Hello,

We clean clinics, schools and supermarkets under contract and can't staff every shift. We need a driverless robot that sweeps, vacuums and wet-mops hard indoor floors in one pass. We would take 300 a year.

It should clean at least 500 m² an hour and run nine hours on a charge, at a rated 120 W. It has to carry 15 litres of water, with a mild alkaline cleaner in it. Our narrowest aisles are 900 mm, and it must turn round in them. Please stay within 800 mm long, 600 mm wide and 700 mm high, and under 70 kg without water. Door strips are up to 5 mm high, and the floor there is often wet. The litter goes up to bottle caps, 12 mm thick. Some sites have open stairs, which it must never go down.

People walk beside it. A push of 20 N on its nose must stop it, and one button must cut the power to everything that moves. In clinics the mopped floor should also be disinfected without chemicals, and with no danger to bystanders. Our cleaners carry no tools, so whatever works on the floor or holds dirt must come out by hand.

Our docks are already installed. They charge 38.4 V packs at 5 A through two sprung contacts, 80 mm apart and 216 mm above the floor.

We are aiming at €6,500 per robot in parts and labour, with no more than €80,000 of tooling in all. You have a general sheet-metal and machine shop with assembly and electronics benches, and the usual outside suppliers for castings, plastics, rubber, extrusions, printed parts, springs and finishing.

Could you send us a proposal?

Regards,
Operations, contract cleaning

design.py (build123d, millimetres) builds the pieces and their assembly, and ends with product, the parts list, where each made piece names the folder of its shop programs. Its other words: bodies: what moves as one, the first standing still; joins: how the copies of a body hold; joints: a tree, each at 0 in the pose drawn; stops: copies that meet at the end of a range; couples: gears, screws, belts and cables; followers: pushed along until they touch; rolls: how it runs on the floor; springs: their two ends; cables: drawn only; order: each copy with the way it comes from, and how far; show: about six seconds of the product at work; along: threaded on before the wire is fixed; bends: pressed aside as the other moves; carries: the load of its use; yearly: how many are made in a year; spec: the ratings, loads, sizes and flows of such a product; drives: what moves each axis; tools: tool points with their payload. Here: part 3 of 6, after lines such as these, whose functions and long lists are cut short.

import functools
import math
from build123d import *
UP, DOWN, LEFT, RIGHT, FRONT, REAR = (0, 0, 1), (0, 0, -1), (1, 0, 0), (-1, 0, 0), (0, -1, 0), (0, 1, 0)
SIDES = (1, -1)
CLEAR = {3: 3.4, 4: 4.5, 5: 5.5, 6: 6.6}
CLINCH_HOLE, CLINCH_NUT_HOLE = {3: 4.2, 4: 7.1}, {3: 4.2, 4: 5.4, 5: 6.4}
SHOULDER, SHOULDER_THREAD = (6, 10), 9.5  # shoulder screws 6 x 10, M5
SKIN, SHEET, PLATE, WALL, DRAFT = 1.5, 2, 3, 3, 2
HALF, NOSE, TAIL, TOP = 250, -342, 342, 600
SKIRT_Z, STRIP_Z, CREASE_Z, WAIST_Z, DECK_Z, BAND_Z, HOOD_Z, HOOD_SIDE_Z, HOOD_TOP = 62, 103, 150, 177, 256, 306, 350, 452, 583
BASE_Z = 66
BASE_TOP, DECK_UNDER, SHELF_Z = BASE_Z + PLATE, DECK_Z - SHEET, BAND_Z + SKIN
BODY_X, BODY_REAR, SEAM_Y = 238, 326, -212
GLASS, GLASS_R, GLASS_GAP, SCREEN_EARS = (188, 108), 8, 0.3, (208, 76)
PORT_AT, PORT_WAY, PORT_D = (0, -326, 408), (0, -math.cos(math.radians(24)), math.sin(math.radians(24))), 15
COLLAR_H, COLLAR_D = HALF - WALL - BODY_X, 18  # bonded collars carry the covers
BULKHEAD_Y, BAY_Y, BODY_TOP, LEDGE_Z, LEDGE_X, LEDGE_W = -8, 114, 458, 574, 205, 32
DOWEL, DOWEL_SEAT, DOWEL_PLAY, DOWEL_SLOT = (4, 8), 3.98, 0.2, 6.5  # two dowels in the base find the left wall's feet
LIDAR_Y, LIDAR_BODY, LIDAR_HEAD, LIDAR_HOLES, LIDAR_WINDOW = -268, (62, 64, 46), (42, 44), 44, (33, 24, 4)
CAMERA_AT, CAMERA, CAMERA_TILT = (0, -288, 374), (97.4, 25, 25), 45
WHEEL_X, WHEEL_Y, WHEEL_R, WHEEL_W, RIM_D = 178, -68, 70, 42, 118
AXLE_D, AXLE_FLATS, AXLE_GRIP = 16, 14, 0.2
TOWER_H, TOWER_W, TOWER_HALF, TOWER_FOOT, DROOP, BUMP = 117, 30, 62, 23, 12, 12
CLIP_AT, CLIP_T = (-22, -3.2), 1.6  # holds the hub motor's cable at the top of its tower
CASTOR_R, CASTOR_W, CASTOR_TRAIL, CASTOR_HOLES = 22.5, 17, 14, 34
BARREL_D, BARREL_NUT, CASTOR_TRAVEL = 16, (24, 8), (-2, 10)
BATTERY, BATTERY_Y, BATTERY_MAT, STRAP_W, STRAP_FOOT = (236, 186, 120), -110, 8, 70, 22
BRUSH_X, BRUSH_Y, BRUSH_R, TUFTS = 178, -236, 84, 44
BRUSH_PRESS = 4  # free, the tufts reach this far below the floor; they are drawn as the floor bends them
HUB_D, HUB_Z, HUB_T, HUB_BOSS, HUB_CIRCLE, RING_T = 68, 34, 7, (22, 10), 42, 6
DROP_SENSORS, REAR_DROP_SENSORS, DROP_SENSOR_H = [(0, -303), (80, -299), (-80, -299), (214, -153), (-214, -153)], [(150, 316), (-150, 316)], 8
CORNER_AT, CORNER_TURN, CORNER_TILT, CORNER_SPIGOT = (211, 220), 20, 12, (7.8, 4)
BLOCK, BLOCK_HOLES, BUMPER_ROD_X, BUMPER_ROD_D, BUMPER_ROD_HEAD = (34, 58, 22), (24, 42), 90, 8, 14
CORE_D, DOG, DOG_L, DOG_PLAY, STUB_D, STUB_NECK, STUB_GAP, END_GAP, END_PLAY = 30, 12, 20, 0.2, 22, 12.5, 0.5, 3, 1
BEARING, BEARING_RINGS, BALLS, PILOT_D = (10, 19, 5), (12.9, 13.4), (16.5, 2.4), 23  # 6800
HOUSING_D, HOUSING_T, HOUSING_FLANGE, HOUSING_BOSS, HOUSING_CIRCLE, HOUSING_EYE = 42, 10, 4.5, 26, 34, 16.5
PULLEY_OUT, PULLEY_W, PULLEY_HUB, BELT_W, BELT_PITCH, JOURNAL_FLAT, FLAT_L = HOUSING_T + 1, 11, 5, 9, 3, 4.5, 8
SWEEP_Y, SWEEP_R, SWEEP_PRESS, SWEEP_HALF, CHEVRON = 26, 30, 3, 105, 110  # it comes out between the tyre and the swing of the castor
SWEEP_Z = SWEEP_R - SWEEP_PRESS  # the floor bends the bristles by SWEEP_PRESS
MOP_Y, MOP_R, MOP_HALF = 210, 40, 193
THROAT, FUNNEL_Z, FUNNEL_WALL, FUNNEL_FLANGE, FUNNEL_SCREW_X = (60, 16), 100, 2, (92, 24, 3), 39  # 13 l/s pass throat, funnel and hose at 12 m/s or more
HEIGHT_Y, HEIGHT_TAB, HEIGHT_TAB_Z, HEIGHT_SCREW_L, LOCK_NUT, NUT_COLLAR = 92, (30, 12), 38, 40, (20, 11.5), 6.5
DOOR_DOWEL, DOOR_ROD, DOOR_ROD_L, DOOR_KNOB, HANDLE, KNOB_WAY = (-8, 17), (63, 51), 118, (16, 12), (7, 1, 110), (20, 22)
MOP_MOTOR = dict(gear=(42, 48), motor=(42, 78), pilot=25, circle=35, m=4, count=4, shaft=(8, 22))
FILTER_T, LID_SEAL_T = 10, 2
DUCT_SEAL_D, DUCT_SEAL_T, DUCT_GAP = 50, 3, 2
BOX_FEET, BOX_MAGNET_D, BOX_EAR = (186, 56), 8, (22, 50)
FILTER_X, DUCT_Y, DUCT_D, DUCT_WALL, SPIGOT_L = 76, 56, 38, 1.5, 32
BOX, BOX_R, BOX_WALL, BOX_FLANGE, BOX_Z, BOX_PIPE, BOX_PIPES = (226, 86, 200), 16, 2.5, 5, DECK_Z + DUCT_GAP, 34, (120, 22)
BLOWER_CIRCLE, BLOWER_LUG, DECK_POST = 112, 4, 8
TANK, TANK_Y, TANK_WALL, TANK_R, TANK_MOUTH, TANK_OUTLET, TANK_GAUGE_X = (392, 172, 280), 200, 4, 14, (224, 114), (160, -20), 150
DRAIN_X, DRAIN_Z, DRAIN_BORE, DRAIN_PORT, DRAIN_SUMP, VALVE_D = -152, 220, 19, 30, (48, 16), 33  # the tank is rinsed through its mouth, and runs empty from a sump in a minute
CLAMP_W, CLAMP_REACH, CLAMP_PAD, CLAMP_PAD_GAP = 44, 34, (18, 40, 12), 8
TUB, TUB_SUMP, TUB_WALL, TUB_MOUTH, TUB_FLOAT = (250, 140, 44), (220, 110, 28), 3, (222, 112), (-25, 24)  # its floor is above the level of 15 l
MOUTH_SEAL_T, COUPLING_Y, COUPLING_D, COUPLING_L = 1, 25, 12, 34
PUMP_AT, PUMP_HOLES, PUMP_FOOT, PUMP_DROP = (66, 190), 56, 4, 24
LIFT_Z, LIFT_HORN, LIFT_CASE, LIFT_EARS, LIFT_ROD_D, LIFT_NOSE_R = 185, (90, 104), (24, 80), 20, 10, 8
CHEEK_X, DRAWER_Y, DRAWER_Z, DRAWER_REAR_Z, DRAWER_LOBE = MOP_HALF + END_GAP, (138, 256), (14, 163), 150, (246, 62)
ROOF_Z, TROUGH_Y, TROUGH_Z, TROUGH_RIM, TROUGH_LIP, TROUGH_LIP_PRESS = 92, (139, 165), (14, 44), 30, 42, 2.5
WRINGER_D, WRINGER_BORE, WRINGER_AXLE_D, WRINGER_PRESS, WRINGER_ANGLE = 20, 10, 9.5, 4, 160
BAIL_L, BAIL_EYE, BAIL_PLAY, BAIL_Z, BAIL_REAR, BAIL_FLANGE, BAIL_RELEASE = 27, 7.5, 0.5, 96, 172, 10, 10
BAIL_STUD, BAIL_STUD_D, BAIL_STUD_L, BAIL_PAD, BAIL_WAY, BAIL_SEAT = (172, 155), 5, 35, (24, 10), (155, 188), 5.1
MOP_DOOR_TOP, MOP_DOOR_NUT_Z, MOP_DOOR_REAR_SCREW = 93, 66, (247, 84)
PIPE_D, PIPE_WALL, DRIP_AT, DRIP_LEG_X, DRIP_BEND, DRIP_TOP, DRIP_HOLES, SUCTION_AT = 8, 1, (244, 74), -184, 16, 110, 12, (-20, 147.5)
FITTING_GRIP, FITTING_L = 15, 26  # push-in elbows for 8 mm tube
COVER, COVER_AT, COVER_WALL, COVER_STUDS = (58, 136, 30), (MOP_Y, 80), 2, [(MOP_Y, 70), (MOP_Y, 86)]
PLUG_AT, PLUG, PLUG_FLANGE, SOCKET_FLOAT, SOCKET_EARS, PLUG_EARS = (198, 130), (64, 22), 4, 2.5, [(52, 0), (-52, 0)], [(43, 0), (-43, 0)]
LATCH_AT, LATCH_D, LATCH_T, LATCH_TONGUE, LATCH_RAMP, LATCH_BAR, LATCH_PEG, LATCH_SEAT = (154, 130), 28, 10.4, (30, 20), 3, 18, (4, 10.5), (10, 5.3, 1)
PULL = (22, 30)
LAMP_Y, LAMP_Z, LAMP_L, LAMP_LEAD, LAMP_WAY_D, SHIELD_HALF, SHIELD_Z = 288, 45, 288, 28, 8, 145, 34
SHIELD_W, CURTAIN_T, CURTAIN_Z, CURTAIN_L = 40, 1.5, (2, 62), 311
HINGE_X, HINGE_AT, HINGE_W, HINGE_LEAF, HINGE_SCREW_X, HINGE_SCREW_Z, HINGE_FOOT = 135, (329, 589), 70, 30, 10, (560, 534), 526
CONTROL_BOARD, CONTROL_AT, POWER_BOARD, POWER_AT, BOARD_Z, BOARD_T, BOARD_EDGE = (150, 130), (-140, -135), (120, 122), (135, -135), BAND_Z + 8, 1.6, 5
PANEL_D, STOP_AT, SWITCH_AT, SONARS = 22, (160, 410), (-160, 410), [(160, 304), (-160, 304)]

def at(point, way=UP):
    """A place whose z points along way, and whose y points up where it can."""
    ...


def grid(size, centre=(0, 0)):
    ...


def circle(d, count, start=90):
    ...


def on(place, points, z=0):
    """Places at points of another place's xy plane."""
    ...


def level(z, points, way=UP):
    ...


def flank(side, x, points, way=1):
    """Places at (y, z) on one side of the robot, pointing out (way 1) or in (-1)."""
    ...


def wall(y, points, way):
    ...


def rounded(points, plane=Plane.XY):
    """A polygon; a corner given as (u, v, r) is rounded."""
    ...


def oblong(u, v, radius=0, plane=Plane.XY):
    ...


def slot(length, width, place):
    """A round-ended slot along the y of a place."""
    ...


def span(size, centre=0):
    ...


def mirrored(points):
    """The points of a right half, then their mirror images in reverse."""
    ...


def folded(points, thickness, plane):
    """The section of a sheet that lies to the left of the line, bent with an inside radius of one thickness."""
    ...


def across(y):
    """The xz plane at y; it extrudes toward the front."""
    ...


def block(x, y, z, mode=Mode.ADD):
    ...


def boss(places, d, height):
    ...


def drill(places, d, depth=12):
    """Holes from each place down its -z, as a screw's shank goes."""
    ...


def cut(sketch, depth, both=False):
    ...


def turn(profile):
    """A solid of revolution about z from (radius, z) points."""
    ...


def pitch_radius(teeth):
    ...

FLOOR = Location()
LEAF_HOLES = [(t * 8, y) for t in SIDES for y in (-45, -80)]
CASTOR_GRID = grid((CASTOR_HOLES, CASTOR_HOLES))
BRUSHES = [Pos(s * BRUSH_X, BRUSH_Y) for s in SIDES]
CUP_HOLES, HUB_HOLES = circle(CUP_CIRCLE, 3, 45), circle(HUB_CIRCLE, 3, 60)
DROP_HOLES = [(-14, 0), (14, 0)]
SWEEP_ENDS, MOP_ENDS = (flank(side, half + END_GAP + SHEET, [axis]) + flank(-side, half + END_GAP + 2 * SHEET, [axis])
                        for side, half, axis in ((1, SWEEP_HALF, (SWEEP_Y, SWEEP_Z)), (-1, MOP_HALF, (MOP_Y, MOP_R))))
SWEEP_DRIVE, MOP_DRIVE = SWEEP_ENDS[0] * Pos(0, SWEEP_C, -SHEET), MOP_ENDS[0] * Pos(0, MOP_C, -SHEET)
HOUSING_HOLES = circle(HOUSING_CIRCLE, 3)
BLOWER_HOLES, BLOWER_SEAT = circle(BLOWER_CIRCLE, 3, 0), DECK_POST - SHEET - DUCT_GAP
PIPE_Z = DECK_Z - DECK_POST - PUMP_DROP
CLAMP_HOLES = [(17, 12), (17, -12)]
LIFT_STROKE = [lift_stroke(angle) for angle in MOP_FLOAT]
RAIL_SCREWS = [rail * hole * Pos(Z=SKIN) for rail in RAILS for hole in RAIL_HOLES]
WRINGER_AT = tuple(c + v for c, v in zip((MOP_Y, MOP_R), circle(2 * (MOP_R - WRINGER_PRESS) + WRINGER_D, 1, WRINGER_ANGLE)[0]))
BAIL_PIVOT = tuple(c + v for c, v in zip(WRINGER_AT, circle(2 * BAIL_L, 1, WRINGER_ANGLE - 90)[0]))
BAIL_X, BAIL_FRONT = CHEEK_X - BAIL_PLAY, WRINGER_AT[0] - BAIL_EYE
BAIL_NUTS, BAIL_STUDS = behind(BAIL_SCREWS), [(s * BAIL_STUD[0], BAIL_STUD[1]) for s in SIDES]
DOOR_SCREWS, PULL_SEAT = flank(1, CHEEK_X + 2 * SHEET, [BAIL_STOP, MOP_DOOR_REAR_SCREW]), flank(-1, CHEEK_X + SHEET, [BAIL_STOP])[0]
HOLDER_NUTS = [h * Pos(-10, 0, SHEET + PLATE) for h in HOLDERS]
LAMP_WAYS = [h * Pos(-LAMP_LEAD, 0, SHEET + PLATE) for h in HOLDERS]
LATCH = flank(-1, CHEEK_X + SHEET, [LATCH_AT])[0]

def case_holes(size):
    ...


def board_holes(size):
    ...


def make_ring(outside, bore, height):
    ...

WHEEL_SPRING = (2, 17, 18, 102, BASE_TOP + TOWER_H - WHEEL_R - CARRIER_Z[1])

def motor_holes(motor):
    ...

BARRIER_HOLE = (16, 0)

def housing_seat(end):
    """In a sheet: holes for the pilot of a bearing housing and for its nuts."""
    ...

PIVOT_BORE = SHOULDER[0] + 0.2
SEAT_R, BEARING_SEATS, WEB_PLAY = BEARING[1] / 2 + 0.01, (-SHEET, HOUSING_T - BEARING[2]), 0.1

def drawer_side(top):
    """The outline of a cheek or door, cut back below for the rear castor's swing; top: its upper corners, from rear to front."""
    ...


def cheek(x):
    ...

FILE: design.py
def make_right_cheek():
    with BuildPart() as part:
        cheek(-CHEEK_X - SHEET)
        housing_seat(MOP_ENDS[0])
        drill(flank(-1, CHEEK_X + SHEET, COVER_STUDS), CLINCH_HOLE[4])
        # The motor's holes have a millimetre of play, to set the belt.
        drill([MOP_DRIVE * Pos(Z=SHEET)], MOP_MOTOR["pilot"] + 1)
        drill(on(MOP_DRIVE, motor_holes(MOP_MOTOR), SHEET), CLEAR[MOP_MOTOR["m"] + 1])
        drill([PULL_SEAT], CLINCH_NUT_HOLE[4])
        drill([LATCH], CLINCH_NUT_HOLE[5])
        drill(BAIL_NUTS[1:], BAIL_SEAT)
        with BuildSketch(Plane(LATCH)) as quarter_turn:
            SlotArc(Edge.make_circle(LATCH_PEG[1], start_angle=91, end_angle=179), LATCH_PEG[0] + 0.4)
        cut(quarter_turn.sketch, -SHEET)
    return part.part


def make_mop_door():
    """It hangs on the nut of the bail's pivot, and keeps the wringer's axle in."""
    with BuildPart() as part:
        extrude(rounded(drawer_side([(DRAWER_Y[1], MOP_DOOR_TOP, 6), (DRAWER_Y[0], MOP_DOOR_TOP, 6)]), Plane.YZ.offset(CHEEK_X + SHEET)), SHEET)
        housing_seat(MOP_ENDS[1])
        drill([BAIL_NUTS[0] * Pos(Z=SHEET)], 9.6)
        drill(DOOR_SCREWS, CLEAR[4])
    return part.part


def make_mop_roof():
    """Keeps the spray off motor and plug; its front stands up to carry the rails."""
    (front, rear), under = DRAWER_Y, ROOF_Z - SKIN
    with BuildPart() as part:
        extrude(folded([(front, DRAWER_Z[1]), (front, under), (rear - SKIN, under), (rear - SKIN, BASE_Z)], SKIN, Plane.YZ), CHEEK_X, both=True)
        for side in SIDES:
            block((side * (BAIL_X - 2 * SHEET - BAIL_PLAY), side * CHEEK_X), BAIL_WAY, (under, ROOF_Z), Mode.SUBTRACT)
        drill(RAIL_SCREWS, CLEAR[4], SKIN)
        drill(level(ROOF_Z, BAIL_STUDS), BAIL_STUD_D)
        drill(level(ROOF_Z, [(DRIP_LEG_X, DRIP_AT[0]), SUCTION_AT]), PIPE_D + 0.3)
    return part.part


def make_trough():
    (front, rear), (low, high) = TROUGH_Y, TROUGH_Z
    with BuildPart() as part:
        extrude(folded([(front, high), (front, low), (rear, low), (rear, TROUGH_RIM)], SKIN, Plane.YZ), CHEEK_X, both=True)
    return part.part


WRINGER_AXLE_BORE = WRINGER_AXLE_D + 0.2


def make_wringer_bail():
    """A flanged bar over the roof with a pad for each spring; its two arms reach down to the pivots and the wringer."""
    (eye_y, eye_z), (pivot_y, pivot_z), knee, corner = WRINGER_AT, BAIL_PIVOT, BAIL_Z - SHEET - 1, BAIL_EYE - 0.5
    arm = [(BAIL_FRONT, knee), (BAIL_FRONT, eye_z - BAIL_EYE, corner), (eye_y + 6, eye_z - BAIL_EYE, corner), (pivot_y + 10, pivot_z + 6, corner), (BAIL_REAR, knee - 2), (BAIL_REAR, knee)]
    with BuildPart() as part:
        extrude(folded(mirrored([(SHEET - BAIL_X, knee), (SHEET - BAIL_X, BAIL_Z)]), SHEET, across(BAIL_REAR)), BAIL_REAR - BAIL_FRONT)
        extrude(folded([(BAIL_FRONT, BAIL_Z), (BAIL_REAR + 3 * SHEET, BAIL_Z), (BAIL_REAR + 3 * SHEET, BAIL_Z + BAIL_FLANGE)], SHEET, Plane.YZ), BAIL_STUD[0] + 4, both=True)
        for side, (x, y) in zip(SIDES, BAIL_STUDS):
            extrude(rounded(arm, Plane.YZ.offset(side * (BAIL_X - SHEET / 2))), SHEET / 2, both=True)
            extrude(oblong(span(BAIL_PAD[0], x), (y - BAIL_PAD[1], BAIL_REAR), 3, Plane.XY.offset(BAIL_Z)), SHEET)
            cut(slot(12, 6, Pos(x, y - 0.5, BAIL_Z)), SHEET)
            drill(flank(side, BAIL_X, [BAIL_PIVOT]), PIVOT_BORE)
            drill(flank(side, BAIL_X, [WRINGER_AT]), WRINGER_AXLE_BORE)
    return part.part


WRINGER_AXLE, WRINGER_L = (0.3 - CHEEK_X, CHEEK_X + SHEET - 0.3), 2 * (BAIL_X - SHEET - BAIL_PLAY)


def make_wringer_axle():
    """It lies in the bail's eyes, between the right cheek and the door."""
    with BuildPart() as part:
        disc(WRINGER_AXLE_D, *WRINGER_AXLE)
    return part.part


def make_wringer():
    """The sponge rolls it round on its axle."""
    return make_ring(WRINGER_D, WRINGER_BORE, WRINGER_L)


DRIP_RUN, DRIP_STEP, DRIP_FIRST, DRIP_HOLE = CHEEK_X - DRIP_LEG_X - DRIP_BEND, 30, 16, 1.2


def make_drip_bar():
    """Its origin is the end that is welded shut against the left cheek."""
    with BuildLine(Plane.XZ) as path:
        FilletPolyline((0, 0), (DRIP_LEG_X - CHEEK_X, 0), (DRIP_LEG_X - CHEEK_X, DRIP_TOP - DRIP_AT[1]), radius=DRIP_BEND)
    with BuildPart() as part:
        with BuildSketch(Plane.YZ):
            Circle(PIPE_D / 2)
            Circle(PIPE_D / 2 - PIPE_WALL, mode=Mode.SUBTRACT)
        sweep(path=path.line)
        drill([Pos(X=-DRIP_FIRST - k * DRIP_STEP) for k in range(DRIP_HOLES)], DRIP_HOLE, PIPE_D)
    return part.part


SUCTION_Z = TROUGH_Z[0] + 4


def make_suction_pipe():
    return make_ring(PIPE_D, PIPE_D - 2 * PIPE_WALL, DRIP_TOP - SUCTION_Z)


def make_lamp_shield():
    front, rear = span(SHIELD_W, LAMP_Y)
    with BuildPart() as part:
        extrude(folded([(rear, SHIELD_Z), (rear, BASE_Z), (front, BASE_Z), (front, SHIELD_Z)], SHEET, Plane.YZ), SHIELD_HALF, both=True)
        drill(HOLDER_NUTS, CLEAR[4])
        drill(LAMP_WAYS, LAMP_WAY_D)
    return part.part

def make_lamp_curtain():
    """A strip all round the shield, down to the floor: the lamp also works with the sponge lifted."""
    (low, high), outside = CURTAIN_Z, 2 * CURTAIN_T
    with BuildPart() as part:
        extrude(oblong(span(CURTAIN_L + outside), span(SHIELD_W + outside, LAMP_Y), 2 * CURTAIN_T, Plane.XY.offset(low)), high - low)
        cut(oblong(span(CURTAIN_L), span(SHIELD_W, LAMP_Y), CURTAIN_T, Plane.XY.offset(low)), high - low)
    return part.part


def make_latch():
    """A turn button whose tongue drops into the carrier's notch; its ramp pushes the drawer home. A peg in the cheek's slot stops it at shut and at open."""
    (reach, width), under = LATCH_TONGUE, SHEET
    with BuildPart() as part:
        extrude(oblong((-LATCH_BAR, reach), span(width), width / 2 - 1, Plane.XY.offset(under)), LATCH_T - under)
        cut(rounded([(-width / 2, LATCH_T), (-width / 2, LATCH_T - LATCH_RAMP), (0, LATCH_T)], Plane.YZ.offset(LATCH_BAR)), reach)
        boss([FLOOR], LATCH_D, LATCH_T)
        for side in SIDES:
            extrude(oblong(sorted((side * 8, side * (LATCH_BAR - 1))), span(4), 1.5, Plane.XY.offset(LATCH_T)), 8)
        boss([at((0, LATCH_PEG[1], 0), DOWN)], LATCH_PEG[0], SHEET)
        drill([Pos(Z=LATCH_T)], SHOULDER[0] + 0.5)
        drill([at((0, 0, 0), DOWN)], LATCH_SEAT[0] + 0.6, LATCH_SEAT[2] + 0.4)
    return part.part


# ---------------------------------------------------------------- dust box and tanks

BOX_DRAFT, BOX_SPIGOT, BOX_ROOT, BOX_INLET = 1, 14, 0.7, 43  # the inlet's bore is still 34 where it ends, for bottle caps


def box_outline(z, grow=0):
    """The dust box's outside at height z, grown all round."""
    grow += z * math.tan(math.radians(BOX_DRAFT))
    return oblong(span(BOX[0] + 2 * grow), span(BOX[1] + 2 * grow), BOX_R + grow, Plane.XY.offset(z))


def box_pipes():
    """Place, height, outside at the floor and length of the spigot, for the inlet and the filter's pipe."""
    return [(0, BOX_PIPES[0], BOX_INLET, 0), (FILTER_X, BOX_PIPES[1], BOX_PIPE, BOX_SPIGOT)]


def roots(part, *levels):
    """The edges at which walls and pipes rise from the flat faces at these heights."""
    faces = [face for face in part.faces().filter_by(Plane.XY) if any(abs(face.center().Z - z) < 0.01 for z in levels)]
    return [edge for face in faces for wire in face.inner_wires() for edge in wire.edges()]


def box_outside():
    with BuildPart() as part:
        extrude(box_outline(0), BOX[2], taper=-BOX_DRAFT)
        fillet(part.faces().sort_by(Axis.Z)[0].edges(), BOX_WALL + 1.5)
        extrude(box_outline(BOX[2], BOX_FLANGE), -BOX_WALL)
        with Locations((FILTER_X, 0, -BOX_SPIGOT)):
            Cone(BOX_PIPE / 2 - 0.3, BOX_PIPE / 2, BOX_SPIGOT, align=(Align.CENTER, Align.CENTER, Align.MIN))
        extrude(oblong(span(BOX[0] + 2 * (BOX_FLANGE + BOX_EAR[0])), span(BOX_EAR[1]), 8, Plane.XY.offset(BOX[2])), -BOX_WALL)
        fillet(roots(part, 0, BOX[2] - BOX_WALL), BOX_ROOT)
        boss(level(0, grid(BOX_FEET), DOWN), BOX_MAGNET_D + 3, DUCT_GAP / 2)
        drill(level(-DUCT_GAP, grid(BOX_FEET), DOWN), BOX_MAGNET_D + 0.2, DUCT_GAP)
    return part.part


def pipe_cone(x, low, high, radius, mode):
    """A pipe's wall or bore, narrowing upward with the box's draft from radius at the floor."""
    slope = math.tan(math.radians(BOX_DRAFT))
    with Locations((x, 0, low)):
        Cone(radius - low * slope, radius - high * slope, high - low, align=(Align.CENTER, Align.CENTER, Align.MIN), mode=mode)


def box_inside():
    with BuildPart() as part:
        extrude(box_outline(BOX_WALL, -BOX_WALL), BOX[2] - BOX_WALL, taper=-BOX_DRAFT)
        fillet(part.faces().sort_by(Axis.Z)[0].edges(), 1.5)
        for x, height, d, _ in box_pipes():
            pipe_cone(x, 0, height, d / 2, Mode.SUBTRACT)
        fillet(roots(part, BOX_WALL), BOX_ROOT)
    return part.part


def make_dust_box():
    """Dirty air rises in the tall pipe; the filter stands on the short one, over the blower.
    The box is lifted by the ears of its flange, its one spigot lets it in one way only, and four magnets hold it to the deck."""
    with BuildPart() as part:
        add(box_outside())
        add(box_inside(), mode=Mode.SUBTRACT)
        for x, height, d, spigot in box_pipes():
            pipe_cone(x, -spigot, height, d / 2 - 2.2, Mode.SUBTRACT)
    return part.part


BOX_SEAL, BOX_LID_LIP, BOX_GRIP = 1.5, 9, (70, 14)


def make_dust_lid():
    with BuildPart() as part:
        extrude(Pos(Z=-BOX[2]) * box_outline(BOX[2], BOX_FLANGE), BOX_WALL)
        extrude(Pos(Z=-BOX[2]) * box_outline(BOX[2], -BOX_WALL - 0.3), -BOX_LID_LIP, taper=2)
        extrude(oblong(span(BOX_GRIP[0]), span(BOX_WALL), 1, Plane.XY.offset(BOX_WALL)), BOX_GRIP[1], taper=1)
        fillet(roots(part, 0, BOX_WALL), BOX_ROOT)
        extrude(Pos(Z=-BOX[2]) * box_outline(BOX[2], -BOX_WALL - 2.3), -BOX_LID_LIP, taper=-1, mode=Mode.SUBTRACT)
        fillet(min(part.faces().filter_by(Plane.XY), key=lambda face: face.distance_to((0, 0, 0))).edges(), BOX_ROOT)
    return part.part


def make_dust_lid_seal():
    with BuildPart() as part:
        extrude(Pos(Z=-BOX[2]) * box_outline(BOX[2], BOX_FLANGE), LID_SEAL_T)
        cut(Pos(Z=-BOX[2]) * box_outline(BOX[2], -BOX_WALL), LID_SEAL_T)
    return part.part


def make_duct_seal():
    """Narrow and soft, so that the magnets draw the dust box down onto the deck."""
    return make_ring(DUCT_SEAL_D, DUCT_D - 2 * DUCT_WALL, DUCT_SEAL_T)


def tank_skin(inset=0):
    """Three flutes stiffen each broad side; a sump hangs through the deck."""
    x, y, r = TANK[0] / 2 - inset, TANK[1] / 2 - inset, TANK_R + 4 - inset
    side = [(-x, y, r)]
    for centre in (-100, 0, 100):
        shift = inset * math.tan(math.radians(10))
        side += [(centre - 28 - shift, y, 24 - inset), (centre - 14 - shift, y - 5, 20 + inset), (centre + 14 + shift, y - 5, 20 + inset), (centre + 28 + shift, y, 24 - inset)]
    side.append((x, y, r))
    with BuildPart() as part:
        extrude(rounded(side + [(-u, -v, radius) for u, v, radius in side], Plane.XY.offset(inset)), TANK[2] - 2 * inset)
        fillet([e for face in part.faces().filter_by(Plane.XY) for e in face.edges()], TANK_R - inset)
        boss([at((DRAIN_X, 0, inset), DOWN)], DRAIN_SUMP[0] - 2 * inset, DRAIN_SUMP[1])
        fillet(part.faces().sort_by(Axis.Z)[0].edges(), 7 - inset)
        fillet(roots(part, inset), 2 + inset)
    return part.part


def tank_mouth():
    return oblong(span(TANK_MOUTH[0]), span(TANK_MOUTH[1]), TANK_R + 2, Plane.XY.offset(TANK[2]))


TANK_PORT = 16
TANK_PORTS = [at((*TANK_OUTLET, 0), DOWN), Pos(TANK_GAUGE_X, 0, TANK[2])]
TANK_DRAIN = at((DRAIN_X, 0, -DRAIN_SUMP[1]), DOWN) * Rot(Z=90)


def make_water_tank():
    with BuildPart() as part:
        add(tank_skin())
        add(tank_skin(TANK_WALL), mode=Mode.SUBTRACT)
        cut(tank_mouth(), -2 * TANK_WALL)
        drill(TANK_PORTS, TANK_PORT)
        drill([TANK_DRAIN], DRAIN_PORT, 2 * TANK_WALL)
    return part.part


def tub_skin(inset=0):
    """The recovery tank lies on the water tank, and its sump hangs inside it: the mop's water is used again, and has no way back but through the filter.
    A head of 39 drives 1 l/min through the felt, three times what the feed pump doses; there a float stops both pumps."""
    with BuildPart() as part:
        extrude(oblong(span(TUB[0] - 2 * inset), span(TUB[1] - 2 * inset), TANK_R - inset, Plane.XY.offset(inset)), TUB[2] - 2 * inset)
        fillet([e for face in part.faces().filter_by(Plane.XY) for e in face.edges()], 8 - inset)
        extrude(oblong(span(TUB_SUMP[0] - 2 * inset), span(TUB_SUMP[1] - 2 * inset), TANK_R - inset, Plane.XY.offset(inset)), -TUB_SUMP[2])
        fillet(part.faces().sort_by(Axis.Z)[0].edges(), 8 - inset)
        fillet(part.faces().filter_by(Plane.XY).sort_by(Axis.Z)[1].inner_wires()[0].edges(), 1.5 + inset)
    return part.part


def tub_mouth():
    return oblong(span(TUB_MOUTH[0]), span(TUB_MOUTH[1]), TANK_R, Plane.XY.offset(TUB[2]))


TUB_DRAINS = level(-TUB_SUMP[2], [(x, y) for x in (-80, -40, 0, 40, 80) for y in (-28, 28)], DOWN)
TUB_GAUGE = flank(1, TUB[0] / 2, [TUB_FLOAT])[0]
TUB_DRAIN, TUB_INLET_D, TUB_INLET = 10, COUPLING_D + 0.5, at((-TUB[0] / 2, COUPLING_Y, TUB[2] / 2), RIGHT)


def make_recovery_tank():
    with BuildPart() as part:
        add(tub_skin())
        add(tub_skin(TUB_WALL), mode=Mode.SUBTRACT)
        cut(tub_mouth(), -2 * TUB_WALL)
        drill(TUB_DRAINS, TUB_DRAIN, 2 * TUB_WALL)
        drill([TUB_GAUGE], TANK_PORT, 2 * TUB_WALL)
        drill([TUB_INLET], TUB_INLET_D, 2 * TUB_WALL)
    return part.part


def make_filter_foam():
    inset = TUB_WALL - 0.75
    with BuildPart() as part:
        extrude(oblong(span(TUB_SUMP[0] - 2 * inset), span(TUB_SUMP[1] - 2 * inset), TANK_R - inset), FILTER_T)
    return part.part


def make_filter_felt():
    """The fine stage, of PP needle felt: the foam above it takes the grit, and the foam below it drains it."""
    return make_filter_foam()


def make_tank_clamp():
    top = TANK[2] + CLAMP_PAD_GAP
    with BuildPart() as part:
        extrude(folded([(-CLAMP_REACH, top), (0, top), (0, 0), (26, 0)], SHEET, Plane.XZ), CLAMP_W / 2, both=True)
        drill(on(FLOOR, CLAMP_HOLES, SHEET), CLEAR[4])
    return part.part


def make_clamp_pad():
    """Squeezed by a third, it takes up what the tank is too tall or too low."""
    with BuildPart() as part:
        extrude(oblong(span(CLAMP_PAD[0]), span(CLAMP_PAD[1]), 3), CLAMP_PAD[2])
    return part.part


# ---------------------------------------------------------------- boards

def make_board(size):
    with BuildPart() as part:
        block(span(size[0]), span(size[1]), (0, BOARD_T))
        drill(on(FLOOR, board_holes(size), BOARD_T), 3.2)
    return part.part


def make_control_board():
    return make_board(CONTROL_BOARD)


def make_power_board():
    return make_board(POWER_BOARD)


# ---------------------------------------------------------------- bought parts, modelled simply

def hexagon(flats, low, high, mode=Mode.ADD):
    extrude(rounded(circle(flats / math.cos(math.pi / 6), 6, 0), Plane.XY.offset(low)), high - low, mode=mode)


def disc(d, low, high, mode=Mode.ADD):
    with Locations((0, 0, (low + high) / 2)):
        Cylinder(d / 2, abs(high - low), mode=mode)


@functools.cache
def button_screw(m, length):
    """ISO 7380"""
    head, high = 0.95 * m, 0.55 * m
    with BuildPart() as part:
        turn([(0, -length), (0.38 * m, -length), (m / 2, 0.12 * m - length), (m / 2, 0), (head, 0), (head, 0.15 * high), (0.86 * head, 0.4 * high), (0.4 * head, high), (0, high)])
        hexagon(0.6 * m, 0.4 * high, high, Mode.SUBTRACT)
    return part.part


@functools.cache
def cap_screw(m, length):
    """ISO 4762"""
    head = {3: 5.5, 6: 10}[m]
    with BuildPart() as part:
        turn([(0, -length), (0.38 * m, -length), (m / 2, 0.12 * m - length), (m / 2, 0), (head / 2, 0), (head / 2, m), (0, m)])
        hexagon(m / 1.2, 0.45 * m, m, Mode.SUBTRACT)
    return part.part


@functools.cache
def set_screw(m, length):
    """ISO 4026"""
    with BuildPart() as part:
        turn([(0, -length), (0.38 * m, -length), (m / 2, 0.12 * m - length), (m / 2, 0), (0, 0)])
        hexagon(m / 2, -m / 2, 0, Mode.SUBTRACT)
    return part.part


ring = functools.cache(make_ring)


@functools.cache
def thumb_screw(m, length, collar=0):
    """DIN 653, or DIN 464 with a collar"""
    with BuildPart() as part:
        turn([(0, -length), (0.38 * m, -length), (m / 2, 0.12 * m - length), (m / 2, 0), (0, 0)])
        disc(4 * m, collar, collar + 0.8 * m)
        if collar:
            disc(2 * m, 0, collar)
    return part.part


def make_knurled_nut():
    """DIN 466 M5"""
    with BuildPart() as part:
        disc(10, 0, LOCK_NUT[1])
        disc(LOCK_NUT[0], NUT_COLLAR, LOCK_NUT[1])
        disc(5, 0, LOCK_NUT[1], Mode.SUBTRACT)
    return part.part


def make_outer_ring():
    with BuildPart() as part:
        add(ring(BEARING[1], BEARING_RINGS[1], BEARING[2]))
        disc(BALLS[0] + 0.06, *span(BALLS[1] + 0.1, BEARING[2] / 2), Mode.SUBTRACT)
    return part.part


def make_inner_ring():
    with BuildPart() as part:
        disc(BEARING_RINGS[0], 0, BEARING[2])
        disc(BALLS[0], *span(BALLS[1], BEARING[2] / 2))
        disc(BEARING[0], 0, BEARING[2], Mode.SUBTRACT)
    return part.part


def make_nylon_nut():
    """ISO 7040 M5"""
    with BuildPart() as part:
        hexagon(8, 0, 4.7)
        disc(7.5, 4.7, 6.2)
        disc(5, 0, 6.2, Mode.SUBTRACT)
    return part.part


def make_dowel():
    """ISO 2338"""
    with BuildPart() as part:
        disc(DOWEL[0], 0, DOWEL[1])
        chamfer(part.edges().filter_by(GeomType.CIRCLE), 0.4)
    return part.part


@functools.cache
def lock_nut(d, height, flats=0):
    with BuildPart() as part:
        hexagon(flats or d + 4, 0, height)
        disc(d, 0, height, Mode.SUBTRACT)
    return part.part


@functools.cache
def collar():
    with BuildPart() as part:
        turn([(2, 0), (4.5, 0), (4.5, COLLAR_H - 1.2), (COLLAR_D / 2, COLLAR_H - 1.2), (COLLAR_D / 2, COLLAR_H), (0, COLLAR_H), (0, COLLAR_H - 1.2), (2, COLLAR_H - 1.2)])
    return part.part


@functools.cache
def clinch_nut(m):
    shank, (rim, high) = CLINCH_NUT_HOLE[m] / 2, {3: (3.15, 1.5), 4: (3.95, 2), 5: (4.35, 2)}[m]
    with BuildPart() as part:
        turn([(m / 2, -0.9), (shank, -0.9), (shank, 0), (rim, 0), (rim, high), (m / 2, high)])
    return part.part


def make_grommet(hole, sheet=SHEET):
    r = hole / 2
    with BuildPart() as part:
        turn([(r - 1.5, 2), (r + 2.5, 2), (r + 2.5, 0), (r, 0), (r, -sheet), (r + 0.7, -sheet), (r - 0.5, -sheet - 1.5), (r - 1.5, -sheet - 1.5)])
    return part.part


def make_edging(way, sheet):
    """A rubber U strip round the edge of an opening."""
    with BuildPart() as part:
        for grow, z, height, mode in ((4, -1, 1, Mode.ADD), (0, 0, sheet, Mode.ADD), (4, sheet, 1, Mode.ADD), (-1, -1, sheet + 2, Mode.SUBTRACT)):
            extrude(oblong(span(way[0] + 2 * grow), span(way[1] + 2 * grow), way[2] + grow, Plane.XY.offset(z)), height, mode=mode)
    return part.part


def make_cable_clip():
    eye = at((CLIP_AT[0], 6, CLIP_AT[1]), REAR)
    with BuildPart() as part:
        block((CLIP_AT[0], 6), span(12), (0, CLIP_T))
        boss([eye * Rot(X=180)], 9.8, 12)
        drill([eye], 6)
        drill([Pos(Z=CLIP_T)], CLEAR[5])
    return part.part


def make_fitting(bowl=0):
    """A push-in elbow for 8 mm tube, whose second leg points to the left; a strainer has a bowl that screws off."""
    ends = [at((0, 0, 0), DOWN), at((FITTING_L, 0, FITTING_L), LEFT)]
    with BuildPart() as part:
        disc(15, 0, FITTING_L + 8)
        boss([at((0, 0, FITTING_L), LEFT)], 14, FITTING_L)
        if bowl:
            boss([at((0, 5, FITTING_L), REAR)], bowl, 35)
        drill(ends, PIPE_D, FITTING_GRIP)
        drill(ends[:1], PIPE_D - 2 * PIPE_WALL, FITTING_L + 4)
        drill(ends[1:], PIPE_D - 3 * PIPE_WALL, FITTING_L)
    return part.part


def make_trough_lip():
    """Clips on the trough's rim, and takes the wrung water off the sponge just below the nip. It is drawn unbent."""
    (front, rear), rim, t, grip = (TROUGH_Y[1] - SKIN + 0.1, TROUGH_Y[1] - 0.1), TROUGH_RIM, 1.5, 8
    tip = MOP_Y - MOP_R + TROUGH_LIP_PRESS
    with BuildPart() as part:
        extrude(rounded([(front - t, rim - grip), (front, rim - grip), (front, rim), (rear, rim), (rear, rim - grip), (rear + t, rim - grip), (rear + t, rim + t),
                         (tip, TROUGH_LIP - 0.6), (tip - 0.7, TROUGH_LIP), (front + 1, rim + 2), (front - t, rim + 1)], Plane.YZ), CHEEK_X - 0.2, both=True)
    return part.part


def make_pull():
    (d, height), stud = PULL, 5
    with BuildPart() as part:
        turn([(0, -stud), (1.5, -stud), (2, 0.5 - stud), (2, 0), (6, 0), (5, height - 12, 4), (d / 2, height - 7, 2), (d / 2, height, 3), (0, height)])
    return part.part


def make_door_rod():
    (d, height), length = DOOR_KNOB, DOOR_ROD_L
    with BuildPart() as part:
        turn([(0, -length), (1.5, -length), (2, 0.5 - length), (2, 0), (d / 2, 0, 1), (d / 2, height, 1), (0, height)])
    return part.part


def make_stud():
    r = BAIL_STUD_D / 2
    with BuildPart() as part:
        turn([(0, 0), (r, 0), (r, BAIL_STUD_L - 0.6), (r - 0.6, BAIL_STUD_L), (0, BAIL_STUD_L)])
    return part.part


LIFT_REACH, LIFT_COLLAR = BAY_Y + SHEET - LIFT_HORN[1], (16, 20)


def make_lift_case():
    width, length = LIFT_CASE
    with BuildPart() as part:
        extrude(oblong(span(2 * LIFT_EARS + 12), span(width), 4), PLUG_FLANGE)
        extrude(oblong(span(width), span(width), 4), length)
        disc(LIFT_ROD_D + 0.06, 0, LIFT_COLLAR[0], Mode.SUBTRACT)
        disc(LIFT_ROD_D + 4.4, LIFT_COLLAR[0] - LIFT_STROKE[1], LIFT_COLLAR[1] - LIFT_STROKE[0], Mode.SUBTRACT)
        drill(on(FLOOR, [(s * LIFT_EARS, 0) for s in SIDES], PLUG_FLANGE), CLEAR[4])
    return part.part


def make_lift_rod():
    with BuildPart() as part:
        with Locations((0, 0, LIFT_NOSE_R - LIFT_REACH)):
            Sphere(LIFT_NOSE_R)
        disc(LIFT_ROD_D, -LIFT_REACH - 1, 0, Mode.INTERSECT)
        disc(LIFT_ROD_D, LIFT_NOSE_R - LIFT_REACH, LIFT_COLLAR[0])
        disc(LIFT_ROD_D + 4, *LIFT_COLLAR)
    return part.part


def make_screen():
    back = -WALL - COLLAR_H - SHEET
    with BuildPart() as part:
        extrude(oblong(span(GLASS[0]), span(GLASS[1]), GLASS_R), -WALL)
        block(span(GLASS[0] - 8), span(GLASS[1] - 6), (back, -WALL))
        for side in SIDES:
            block(span(SCREEN_EARS[0] + 12), span(12, side * SCREEN_EARS[1] / 2), (back, back + SHEET))
        drill(on(FLOOR, grid(SCREEN_EARS), back + SHEET), CLEAR[4])
    return part.part


def make_speaker():
    with BuildPart() as part:
        turn([(22, 0), (25, 0), (25, -3), (13, -8), (13, -13), (0, -13), (0, -4), (8, -5)])
    return part.part


def make_port_camera():
    with BuildPart() as part:
        turn([(0, 0.3), (5, 0), (PORT_D / 2 - 0.05, 0), (PORT_D / 2 - 0.05, -20), (0, -20)])
    return part.part


def make_hinge_base():
    with BuildPart() as part:
        block(span(HINGE_W), (BODY_REAR - HINGE_AT[0], 0), (HINGE_FOOT - HINGE_AT[1], -8))
        for side in SIDES:
            block((side * (HINGE_LEAF / 2 + 1), side * HINGE_W / 2), (BODY_REAR - HINGE_AT[0], 0), (-8, 0))
            boss([at((side * (HINGE_LEAF / 2 + 0.2), 0, 0), (side, 0, 0))], 12, (HINGE_W - HINGE_LEAF) / 2 - 0.2)
        boss([at((-HINGE_W / 2, 0, 0), LEFT)], 6, HINGE_W)
        drill(wall(0, [(s * HINGE_SCREW_X, z - HINGE_AT[1]) for s in SIDES for z in HINGE_SCREW_Z], REAR), CLEAR[4])
    return part.part


def make_hinge_leaf():
    with BuildPart() as part:
        block(span(HINGE_LEAF), (-88, 0), (-2.5, 0))
        boss([at((-HINGE_LEAF / 2, 0, 0), LEFT)], 12, HINGE_LEAF)
        drill([at((HINGE_LEAF, 0, 0), LEFT)], 6.05, 2 * HINGE_LEAF)
        drill(on(FLOOR, LEAF_HOLES), CLEAR[4])
    return part.part


def slab(size):
    with BuildPart() as part:
        block(span(size[0]), span(size[1]), (0, size[2]))
    return part.part


def plug_of(d, height):
    with BuildPart() as part:
        disc(d, 0, height)
    return part.part


def make_lidar():
    """Its window is set back in the front of its head."""
    (upper, lower, sill), top = LIDAR_WINDOW, LIDAR_BODY[2] + LIDAR_HEAD[1]
    with BuildPart() as part:
        extrude(oblong(span(LIDAR_BODY[0]), span(LIDAR_BODY[1]), 3), LIDAR_BODY[2])
        disc(LIDAR_HEAD[0], LIDAR_BODY[2], top)
        fillet(part.faces().sort_by(Axis.Z)[-1].edges(), 1.5)
        cut(rounded(mirrored([(upper / 2, top - 2), (lower / 2, LIDAR_BODY[2] + sill, 11)]), Plane.XZ), LIDAR_HEAD[0])
        disc(LIDAR_HEAD[0] - 1.6, LIDAR_BODY[2], top - 2)
        drill(level(0, grid((LIDAR_HOLES, LIDAR_HOLES)), DOWN), 3, 6)
    return part.part


def make_depth_camera():
    with BuildPart() as part:
        extrude(oblong(span(CAMERA[1]), span(CAMERA[2]), 3, Plane.YZ), CAMERA[0] / 2, both=True)
        drill(wall(-CAMERA[1] / 2, [(x, 0) for x in (-30, -5, 18, 34)], FRONT), 9, 1)
        drill([p for s in SIDES for p in flank(s, CAMERA[0] / 2, [(-6, 0), (6, 0)])], 3, 6)
    return part.part


def make_camera_plug():
    """Hangs from the camera's underside, in the window of the band."""
    face = CAMERA[2] / 2 / math.cos(math.radians(CAMERA_TILT))
    with BuildPart() as part:
        extrude(rounded([(4, 4 - face), (10, 10 - face), (10, -43), (4, -43)], Plane.YZ), 5, both=True)
        boss([at((0, 7, -43), DOWN)], 5, 6)
    return part.part


def make_wheel_stator():
    """Axle and wound stator of the hub motor."""
    with BuildPart() as part:
        disc(AXLE_D, -34, 37)
        disc(104, 9, 33)
        for side in SIDES:
            block(span(AXLE_D), (side * AXLE_FLATS / 2, side * AXLE_D), (-34, -4), Mode.SUBTRACT)
    return part.part


def make_wheel_rotor():
    with BuildPart() as part:
        turn([(AXLE_D / 2 + 0.03, 0), (RIM_D / 2, 0), (RIM_D / 2, WHEEL_W - 1), (RIM_D / 2 - 4, WHEEL_W), (0, WHEEL_W + 1), (0, 37.2), (AXLE_D / 2 + 0.03, 37.2), (AXLE_D / 2 + 0.03, 33.2),
              (52.5, 33.2), (52.5, 8.8), (AXLE_D / 2 + 0.03, 8.8)])
    return part.part


def make_tyre():
    with BuildPart() as part:
        turn([(RIM_D / 2, 0), (WHEEL_R, 0, 7), (WHEEL_R, WHEEL_W - 1, 7), (RIM_D / 2, WHEEL_W - 1)])
    return part.part


BUFFER_L = WHEEL_SPRING[4] - BUMP


def make_buffer():
    with BuildPart() as part:
        disc(20, -BUFFER_L, 0)
        drill([FLOOR], 5, 11)
    return part.part


def make_castor_top():
    with BuildPart() as part:
        extrude(oblong(span(CASTOR_HOLES + 12), span(CASTOR_HOLES + 12), 5, Plane.XY.offset(BASE_Z)), -PLATE)
        disc(26, 58.5, BASE_Z - PLATE)
        disc(8, 52, 58.5)
        drill(on(FLOOR, CASTOR_GRID, BASE_Z), CLEAR[5])
    return part.part


def make_castor_fork(crown=58.45):
    low = crown - 6.45
    with BuildPart() as part:
        disc(30, low, crown)
        for side in SIDES:
            extrude(rounded([(-12, low + 2), (CASTOR_TRAIL - 6, CASTOR_R - 8, 4), (CASTOR_TRAIL + 7, CASTOR_R - 8, 4), (CASTOR_TRAIL + 5, low + 2, 6)], Plane.YZ.offset(side * (CASTOR_W / 2 + 0.5))), side * SHEET)
        boss([at((-CASTOR_W / 2 - 3.5, CASTOR_TRAIL, CASTOR_R), LEFT)], 6, CASTOR_W + 7)
        disc(8.05, low - 2, crown, Mode.SUBTRACT)
    return part.part


SPRUNG_CROWN, STEM_HEAD = BASE_Z - PLATE - CASTOR_TRAVEL[1] - 0.55, (80, 84)


def make_castor_barrel():
    """The spring lies inside it."""
    with BuildPart() as part:
        hexagon(BARREL_D + 6, BASE_Z - PLATE, BASE_Z)
        disc(BARREL_D, BASE_Z, 106)
        disc(8.05, BASE_Z - PLATE, STEM_HEAD[0], Mode.SUBTRACT)
        disc(12.2, STEM_HEAD[0] + CASTOR_TRAVEL[0], STEM_HEAD[1] + CASTOR_TRAVEL[1], Mode.SUBTRACT)
    return part.part


def make_castor_stem():
    with BuildPart() as part:
        disc(8, SPRUNG_CROWN - 6.45, STEM_HEAD[0])
        disc(16, SPRUNG_CROWN + 0.05, SPRUNG_CROWN + 0.5)
        disc(12, *STEM_HEAD)
    return part.part


def make_castor_wheel():
    half = CASTOR_W / 2
    with BuildPart() as part:
        turn([(3.03, -half), (CASTOR_R, -half, 4), (CASTOR_R, half, 4), (3.03, half)])
    return part.part


TERMINAL_X = 95


def make_battery():
    with BuildPart() as part:
        extrude(oblong(span(BATTERY[1]), (0, BATTERY[2]), 4, Plane.YZ), BATTERY[0] / 2, both=True)
        block(span(30, TERMINAL_X), span(24, 21), (BATTERY[2], BATTERY[2] + 14))
    return part.part


MOTOR_THREAD = 7


def make_motor_case(motor):
    (gear_d, gear_l), (motor_d, motor_l) = motor["gear"], motor["motor"]
    with BuildPart() as part:
        disc(gear_d, -gear_l, 0)
        disc(motor_d - 0.4, -gear_l - motor_l, -gear_l)
        disc(motor["pilot"], 0, 2)
        disc(motor["shaft"][0] + 0.05, -12, 2, Mode.SUBTRACT)
        drill(on(FLOOR, motor_holes(motor)), motor["m"], MOTOR_THREAD)
    return part.part


def make_motor_shaft(motor):
    d, length = motor["shaft"]
    with BuildPart() as part:
        disc(d, -11.9, length)
        block((d / 2 - 0.5, d), span(d), (length - 14, length), Mode.SUBTRACT)
    return part.part


def make_bristles():
    """Tufts set in a ring, which fan out to the floor and lie on it with their tips."""
    root = HUB_D / 2 - 5
    heel = BRUSH_R - BRUSH_PRESS * (BRUSH_R - root) / HUB_Z
    with BuildPart() as part:
        turn([(root - 2, HUB_Z - 1), (root + 1, HUB_Z - 1), (heel + 0.8, 1.2), (BRUSH_R, 1.2), (BRUSH_R, 0), (heel, 0), (root - 2, HUB_Z - 4)])
        with BuildSketch() as gaps:
            with PolarLocations(0, TUFTS):
                Polygon((root - 3, -0.9), (root + 12, -1.5), (BRUSH_R + 1, -0.3), (BRUSH_R + 1, 0.3), (root + 12, 1.5), (root - 3, 0.9), align=None)
        cut(gaps.sketch, HUB_Z)
        disc(2 * root + 2, HUB_Z - RING_T, HUB_Z)
        disc(HUB_BOSS[0] + 0.3, 0, HUB_Z, Mode.SUBTRACT)
        drill(on(FLOOR, HUB_HOLES, HUB_Z), CLEAR[3])
    return part.part


def make_drop_sensor():
    with BuildPart() as part:
        block(span(36), span(12), (0, 3))
        block(span(18), span(12), (3, DROP_SENSOR_H))
        drill(on(FLOOR, DROP_HOLES, 3), CLEAR[3])
    return part.part


def make_corner_sensor():
    """Its window looks down past the skirts; its lead leaves through a spigot in the wall."""
    tilt = math.radians(CORNER_TILT)
    with BuildPart() as part:
        block(span(36), span(14), (0, 3))
        block(span(18), span(18), (3, 14))
        boss([at((0, 0, 0), DOWN)], *CORNER_SPIGOT)
        drill(on(FLOOR, DROP_HOLES, 3), CLEAR[3])
        drill([at((0, -9, 8.5), (0, -math.cos(tilt), math.sin(tilt))) * Pos(Z=1)], 6, 3)
    return part.part


def make_linear_block():
    """SC8LUU"""
    with BuildPart() as part:
        block(span(BLOCK[0]), span(BLOCK[1]), (0, BLOCK[2]))
        drill([at((0, BLOCK[1] / 2, BLOCK[2] / 2), REAR)], BUMPER_ROD_D, BLOCK[1])
        drill(on(FLOOR, grid(BLOCK_HOLES), BLOCK[2]), CLEAR[3], BLOCK[2])
    return part.part


def make_light_barrier():
    with BuildPart() as part:
        extrude(rounded([(-4, 0), (20, 0), (20, 3), (12, 3), (12, 13), (-4, 13), (-4, 10), (7, 10), (7, 3), (-4, 3)], Plane.XZ), 4, both=True)
        drill(on(FLOOR, [BARRIER_HOLE], 3), CLEAR[3])
    return part.part


def dog_sockets(half):
    """A hexagon of 12 in each end of a roller's core."""
    for side in SIDES:
        hexagon(DOG + 0.1, *sorted((side * half, side * (half - DOG_L - 2))), Mode.SUBTRACT)


ROLLER_SET = at((0, CORE_D / 2, DOG_L / 2 - SWEEP_HALF), REAR)


def make_sweep_brush():
    """Two chevron rows of bristles, which drive litter toward the middle. A set screw holds it on the idler stub, so it comes out with its door."""
    with BuildSketch() as section:
        with PolarLocations(SWEEP_R - 8, 2, -CHEVRON / 2):
            Rectangle(16, 3)
        Circle(CORE_D / 2)
    with BuildPart() as part:
        add(Solid.extrude_linear_with_rotation(section.sketch.face(), (0, 0, 0), (0, 0, SWEEP_HALF), CHEVRON))
        mirror(about=Plane.XY)
        dog_sockets(SWEEP_HALF)
        drill([ROLLER_SET], 4, CORE_D / 2)
    return part.part


def make_sponge():
    # Drawn as it works, wet and soft; the drawer's weight flattens it by 2 on the floor
    with BuildPart() as part:
        turn([(0, -MOP_HALF), (MOP_R, -MOP_HALF, 2), (MOP_R, MOP_HALF, 2), (0, MOP_HALF)])
        dog_sockets(MOP_HALF)
    return part.part


def tip_radius(teeth):
    """HTD 3M: the pitch line lies 0.38 outside the tips."""
    return pitch_radius(teeth) - 0.38


def set_screw_at(bore):
    return at((bore / 2 + 5.5, 0, PULLEY_W + PULLEY_HUB / 2), LEFT)


@functools.cache
def pulley(teeth, bore):
    tip = tip_radius(teeth)
    with BuildPart() as part:
        with BuildSketch():
            Circle(tip)
            with PolarLocations(tip - 0.3, teeth):
                Circle(0.9, mode=Mode.SUBTRACT)
        extrude(amount=PULLEY_W)
        disc(2 * tip + 3.6, 0, 0.8)
        disc(2 * tip + 3.6, PULLEY_W - 0.8, PULLEY_W)
        disc(bore + 11, PULLEY_W, PULLEY_W + PULLEY_HUB)
        disc(bore + 0.02, 0, PULLEY_W + PULLEY_HUB, Mode.SUBTRACT)
        drill([set_screw_at(bore)], 3, 7)
    return part.part


def belt_loop(teeth, distance, grow):
    big, small = (tip_radius(count) + grow for count in teeth)
    sin = (big - small) / distance
    cos = math.sqrt(1 - sin * sin)
    with BuildSketch() as sketch:
        with BuildLine():
            lower = ThreePointArc((big * cos, big * sin), (0, -big), (-big * cos, big * sin))
            upper = ThreePointArc((small * cos, distance + small * sin), (0, distance + small), (-small * cos, distance + small * sin))
            Line(lower @ 0, upper @ 0)
            Line(lower @ 1, upper @ 1)
        make_face()
    return sketch.sketch


def make_belt(teeth, distance):
    with BuildPart() as part:
        extrude(belt_loop(teeth, distance, 1.3), BELT_W / 2, both=True)
        cut(belt_loop(teeth, distance, 0.01), BELT_W, both=True)
    return part.part


def make_blower_case():
    with BuildPart() as part:
        disc(DUCT_SEAL_D, 0, BLOWER_SEAT)
        disc(96, BLOWER_SEAT, 40)
        disc(44, 40, 72)
        block((16, 46), (0, 64), (11, 40))
        for k, hole in enumerate(BLOWER_HOLES):
            boss([Pos(*hole, BLOWER_SEAT)], 12, BLOWER_LUG)
            with Locations(Rot(Z=120 * k) * Pos(BLOWER_CIRCLE / 2 - 6, 0, BLOWER_SEAT + BLOWER_LUG / 2)):
                Box(12, 10, BLOWER_LUG)
        disc(DUCT_D - 2 * DUCT_WALL, 0, 14, Mode.SUBTRACT)
        disc(90, 14, 38, Mode.SUBTRACT)
        disc(5.05, 38, 60, Mode.SUBTRACT)
        block((18, 44), (0, 64), (14, 38), Mode.SUBTRACT)
        drill(on(FLOOR, BLOWER_HOLES, BLOWER_SEAT + BLOWER_LUG), CLEAR[4])
    return part.part


def make_impeller():
    with BuildPart() as part:
        disc(76, 34, 36)
        disc(5, 30, 59.9)
        with Locations((0, 0, 25)), PolarLocations(26, 9):
            Box(20, 1.5, 18, rotation=(0, 0, 35))
    return part.part


HOSE_Z, CLIP_W = (FUNNEL_Z + 12, DECK_UNDER - 8), 9

def make_air_hose():
    length, bore = HOSE_Z[1] - HOSE_Z[0], DUCT_D / 2 - 1
    ribs = [(bore + 2 + 2 * (k % 2), 28 + k * (length - 56) / 20) for k in range(21)]
    with BuildPart() as part:
        turn([(bore, 0), (bore + 3, 0), (bore + 3, 26), *ribs, (bore + 3, length - 26), (bore + 3, length), (bore, length)])
    return part.part


def make_hose_clip():
    d = DUCT_D + 3.6
    with BuildPart() as part:
        disc(d + 1.4, 0, CLIP_W)
        block(span(18), (d / 2, d / 2 + 9), (0, CLIP_W))
        disc(d, 0, CLIP_W, Mode.SUBTRACT)
    return part.part


def make_air_filter():
    """A pleated cartridge with a rubber collar."""
    with BuildPart() as part:
        disc(66, 0, 10)
        extrude(rounded([p for pair in zip(circle(64, 24, 0), circle(50, 24, 7.5)) for p in pair], Plane.XY.offset(10)), 120)
        disc(66, 130, 134)
        disc(BOX_PIPE - 1.2, 0, 130, Mode.SUBTRACT)
    return part.part


PUMP_BARB, PUMP_PORTS = 44, 20
PUMP_BARBS = [(PUMP_BARB, s * PUMP_PORTS / 2, PUMP_DROP) for s in SIDES]


def make_pump():
    with BuildPart() as part:
        block(span(30), span(PUMP_HOLES + 12), (0, PUMP_FOOT))
        block((-4, 30), span(40), (PUMP_FOOT, 44))
        boss([at((-4, 0, PUMP_DROP), RIGHT)], 36, 56)
        boss([at(p, RIGHT) for p in PUMP_BARBS], 6, 15)
        drill(level(PUMP_FOOT, [(0, s * PUMP_HOLES / 2) for s in SIDES]), CLEAR[4])
    return part.part


OUTLET_BARB, DRAIN_BARB, VALVE_BARB = 14, 44, 56


def grommet_section(port, wall_t=TANK_WALL):
    """A push-in grommet is 0.7 tight in the tank's wall, and has a lip behind it."""
    r = port / 2
    return [(r + 1, -wall_t - 1), (r + 1, -wall_t), (r + 0.35, -wall_t), (r + 0.35, 0), (r + 3, 0)]


def make_tank_outlet():
    """An elbow barb in a push-in rubber grommet, with a strainer standing on it."""
    elbow, mouth = DECK_Z - PIPE_Z, -TANK_WALL - 10
    with BuildPart() as part:
        turn([(2.5, mouth), (6, mouth), *grommet_section(TANK_PORT), (11, 4), (4.5, 4), (4.5, elbow + 4), (0, elbow + 4), (0, elbow + 2), (2.5, elbow + 2)])
        boss([at((-3, 0, elbow), RIGHT)], 6, OUTLET_BARB - 3)
        drill([at((-OUTLET_BARB, 0, elbow), RIGHT)], 4, OUTLET_BARB)
    return part.part


def make_tank_drain():
    """The same, flush and with a full bore."""
    elbow, r = DECK_Z - DRAIN_SUMP[1] - DRAIN_Z, DRAIN_BORE / 2
    with BuildPart() as part:
        turn([(0, -TANK_WALL - 1), *grommet_section(DRAIN_PORT), (DRAIN_PORT / 2 + 3, 4), (r + 3, 4), (r + 3, elbow + r + 3), (0, elbow + r + 3)])
        boss([at((0, 0, elbow), RIGHT)], DRAIN_BORE + 3, DRAIN_BARB)
        disc(DRAIN_BORE + 1, -TANK_WALL - 1, elbow + r + 0.5, Mode.SUBTRACT)
        drill([at((-DRAIN_BARB, 0, elbow), RIGHT)], DRAIN_BORE, DRAIN_BARB)
    return part.part


def make_drain_valve():
    """Drawn shut; a quarter turn of its ring opens the ball."""
    r, proud = DRAIN_BORE / 2, TAIL - BODY_REAR
    with BuildPart() as part:
        turn([(0, -28), (r, -28), (r, -VALVE_BARB), (r + 1.5, -VALVE_BARB), (r + 1.5, -32), (VALVE_D / 2 - 1.5, -32), (VALVE_D / 2 - 1.5, -14), (VALVE_D / 2, -14), (VALVE_D / 2, 0),
              (22, 0), (22, 3), (20, 3), (20, 4), (24, 4), (24, proud, 2), (13.2, proud), (13.2, 2), (0, 2)])
    return part.part


def make_coupling():
    """The hose comes off it at a press of the thumb."""
    with BuildPart() as part:
        turn([(2.5, -11), (COUPLING_D / 2, -11), (COUPLING_D / 2, 0), (9, 0), (9, 20), (5, 20), (5, 24), (3, 24), (3, COUPLING_L), (2.5, COUPLING_L)])
        block(span(12), (7, 12), (10, 19))
    return part.part


def make_level_gauge():
    with BuildPart() as part:
        turn([(0, -250), (6.5, -250), (6.5, -225), (4, -225), (4, -12), *grommet_section(TANK_PORT), (11, 6), (0, 6)])
    return part.part


def make_tub_float():
    with BuildPart() as part:
        turn([(0, -48), (6.5, -48), (6.5, -18), (4, -18), (4, -10), *grommet_section(TANK_PORT, TUB_WALL), (11, 6), (0, 6)])
    return part.part


def make_connector(depth, ears, pins):
    """A half of the drawer's blind-mate connector. The plug's pointed pins find the funnels of the socket, which floats on the bushes in its ears."""
    guides, upright = level(-depth, [(s * 24, 0) for s in SIDES], DOWN), (Align.CENTER, Align.CENTER, Align.MIN)
    with BuildPart() as part:
        extrude(oblong(span(2 * ears[0][0] + 12), span(PLUG[1] + 12), 4), PLUG_FLANGE)
        extrude(oblong(span(PLUG[0]), span(PLUG[1]), 2, Plane.XY.offset(-depth)), depth + 22)
        drill(on(FLOOR, ears, PLUG_FLANGE), CLEAR[4], PLUG_FLANGE)
        if pins:
            boss(guides, 6, 7)
            with Locations(*[p * Pos(Z=7) for p in guides]):
                Cone(3, 1, 6, align=upright)
        else:
            drill(guides, 6.6, 14)
            with Locations(*[p * Pos(Z=-4) for p in guides]):
                Cone(3.3, 6, 4, align=upright, mode=Mode.SUBTRACT)
    return part.part


def make_lamp():
    with BuildPart() as part:
        disc(16, -LAMP_L / 2, LAMP_L / 2)
        disc(5, -LAMP_L / 2 - 6, LAMP_L / 2 + 6)
    return part.part


HOLDER_FOOT = 7


def make_lamp_holder():
    drop = LAMP_Z - BASE_Z + SHEET
    with BuildPart() as part:
        block((-16, 8), span(22), (-HOLDER_FOOT, 0))
        block((0.2, 8), span(22), (drop - 10, 0))
        drill([at((0, 0, drop), RIGHT)], 5, 6.5)
        block((0, 6.5), span(4.4), (drop - 10, drop), Mode.SUBTRACT)
        drill([Pos(X=-10)], CLEAR[4], HOLDER_FOOT)
    return part.part


def make_case(size):
    """A finned metal case on a flange."""
    length, width, height = size
    with BuildPart() as part:
        extrude(oblong(span(length), span(width), 3), SHEET)
        block(span(length - 26), span(width), (SHEET, height))
        with Locations((0, 0, height)), GridLocations(0, 8, 1, width // 8 - 1):
            Box(length, 4, 8, mode=Mode.SUBTRACT)
        drill(on(FLOOR, case_holes(size), SHEET), CLEAR[4])
    return part.part


def make_panel_unit(head):
    with BuildPart() as part:
        turn([(0, -34), (10, -34), (10, -14), (PANEL_D / 2, -14), (PANEL_D / 2, 0), *head])
    return part.part


STOP_HEAD = [(15, 0), (15, 3), (9, 3), (9, 8), (18, 8), (18, 14, 2), (0, TAIL - BODY_REAR)]
FLAT_HEAD = [(13, 0), (13, 2), (9, 3), (9, 2.2), (0, 2.2)]


def make_shoulder_screw():
    """ISO 7379"""
    d, length = SHOULDER
    with BuildPart() as part:
        turn([(0, -SHOULDER_THREAD), (2, -SHOULDER_THREAD), (2.5, 0.5 - SHOULDER_THREAD), (2.5, 0), (d / 2, 0), (d / 2, length), (5, length), (5, length + 4.5), (0, length + 4.5)])
        hexagon(3, length + 2, length + 4.5, Mode.SUBTRACT)
    return part.part


# ---------------------------------------------------------------- assembly

def motor_screws(place, motor, through):
    return on(place, motor_holes(motor), through)


def copies(places, shape):
    return [place * shape for place in places]


ROLLER_ENDS = SWEEP_ENDS + MOP_ENDS
PULLEYS = [SWEEP_ENDS[0] * Pos(Z=PULLEY_OUT), MOP_ENDS[0] * Pos(Z=PULLEY_OUT)]
HOUSING_SCREWS = [p for e in ROLLER_ENDS for p in on(e, HOUSING_HOLES, HOUSING_FLANGE)]
BEARINGS = [e * Pos(Z=z) for e in ROLLER_ENDS for z in BEARING_SEATS]
SWEEP_PINION, MOP_PINION = (drive * Pos(Z=SHEET + PULLEY_OUT + PULLEY_W) * Rot(X=180) for drive in (SWEEP_DRIVE, MOP_DRIVE))
SWEEP_AXIS, MOP_AXIS = at((0, SWEEP_Y, SWEEP_Z), LEFT), at((0, MOP_Y, MOP_R), LEFT)
MOP_COVER, BAIL_TOP = at((-CHEEK_X - SHEET, *COVER_AT), RIGHT), BAIL_Z + SHEET
WRINGER_AXIS, REAR_SKIRT = at((0, *WRINGER_AT), LEFT), at((0, BODY_REAR, 0), REAR)
HUBS = [b * Pos(Z=HUB_Z) for b in BRUSHES]
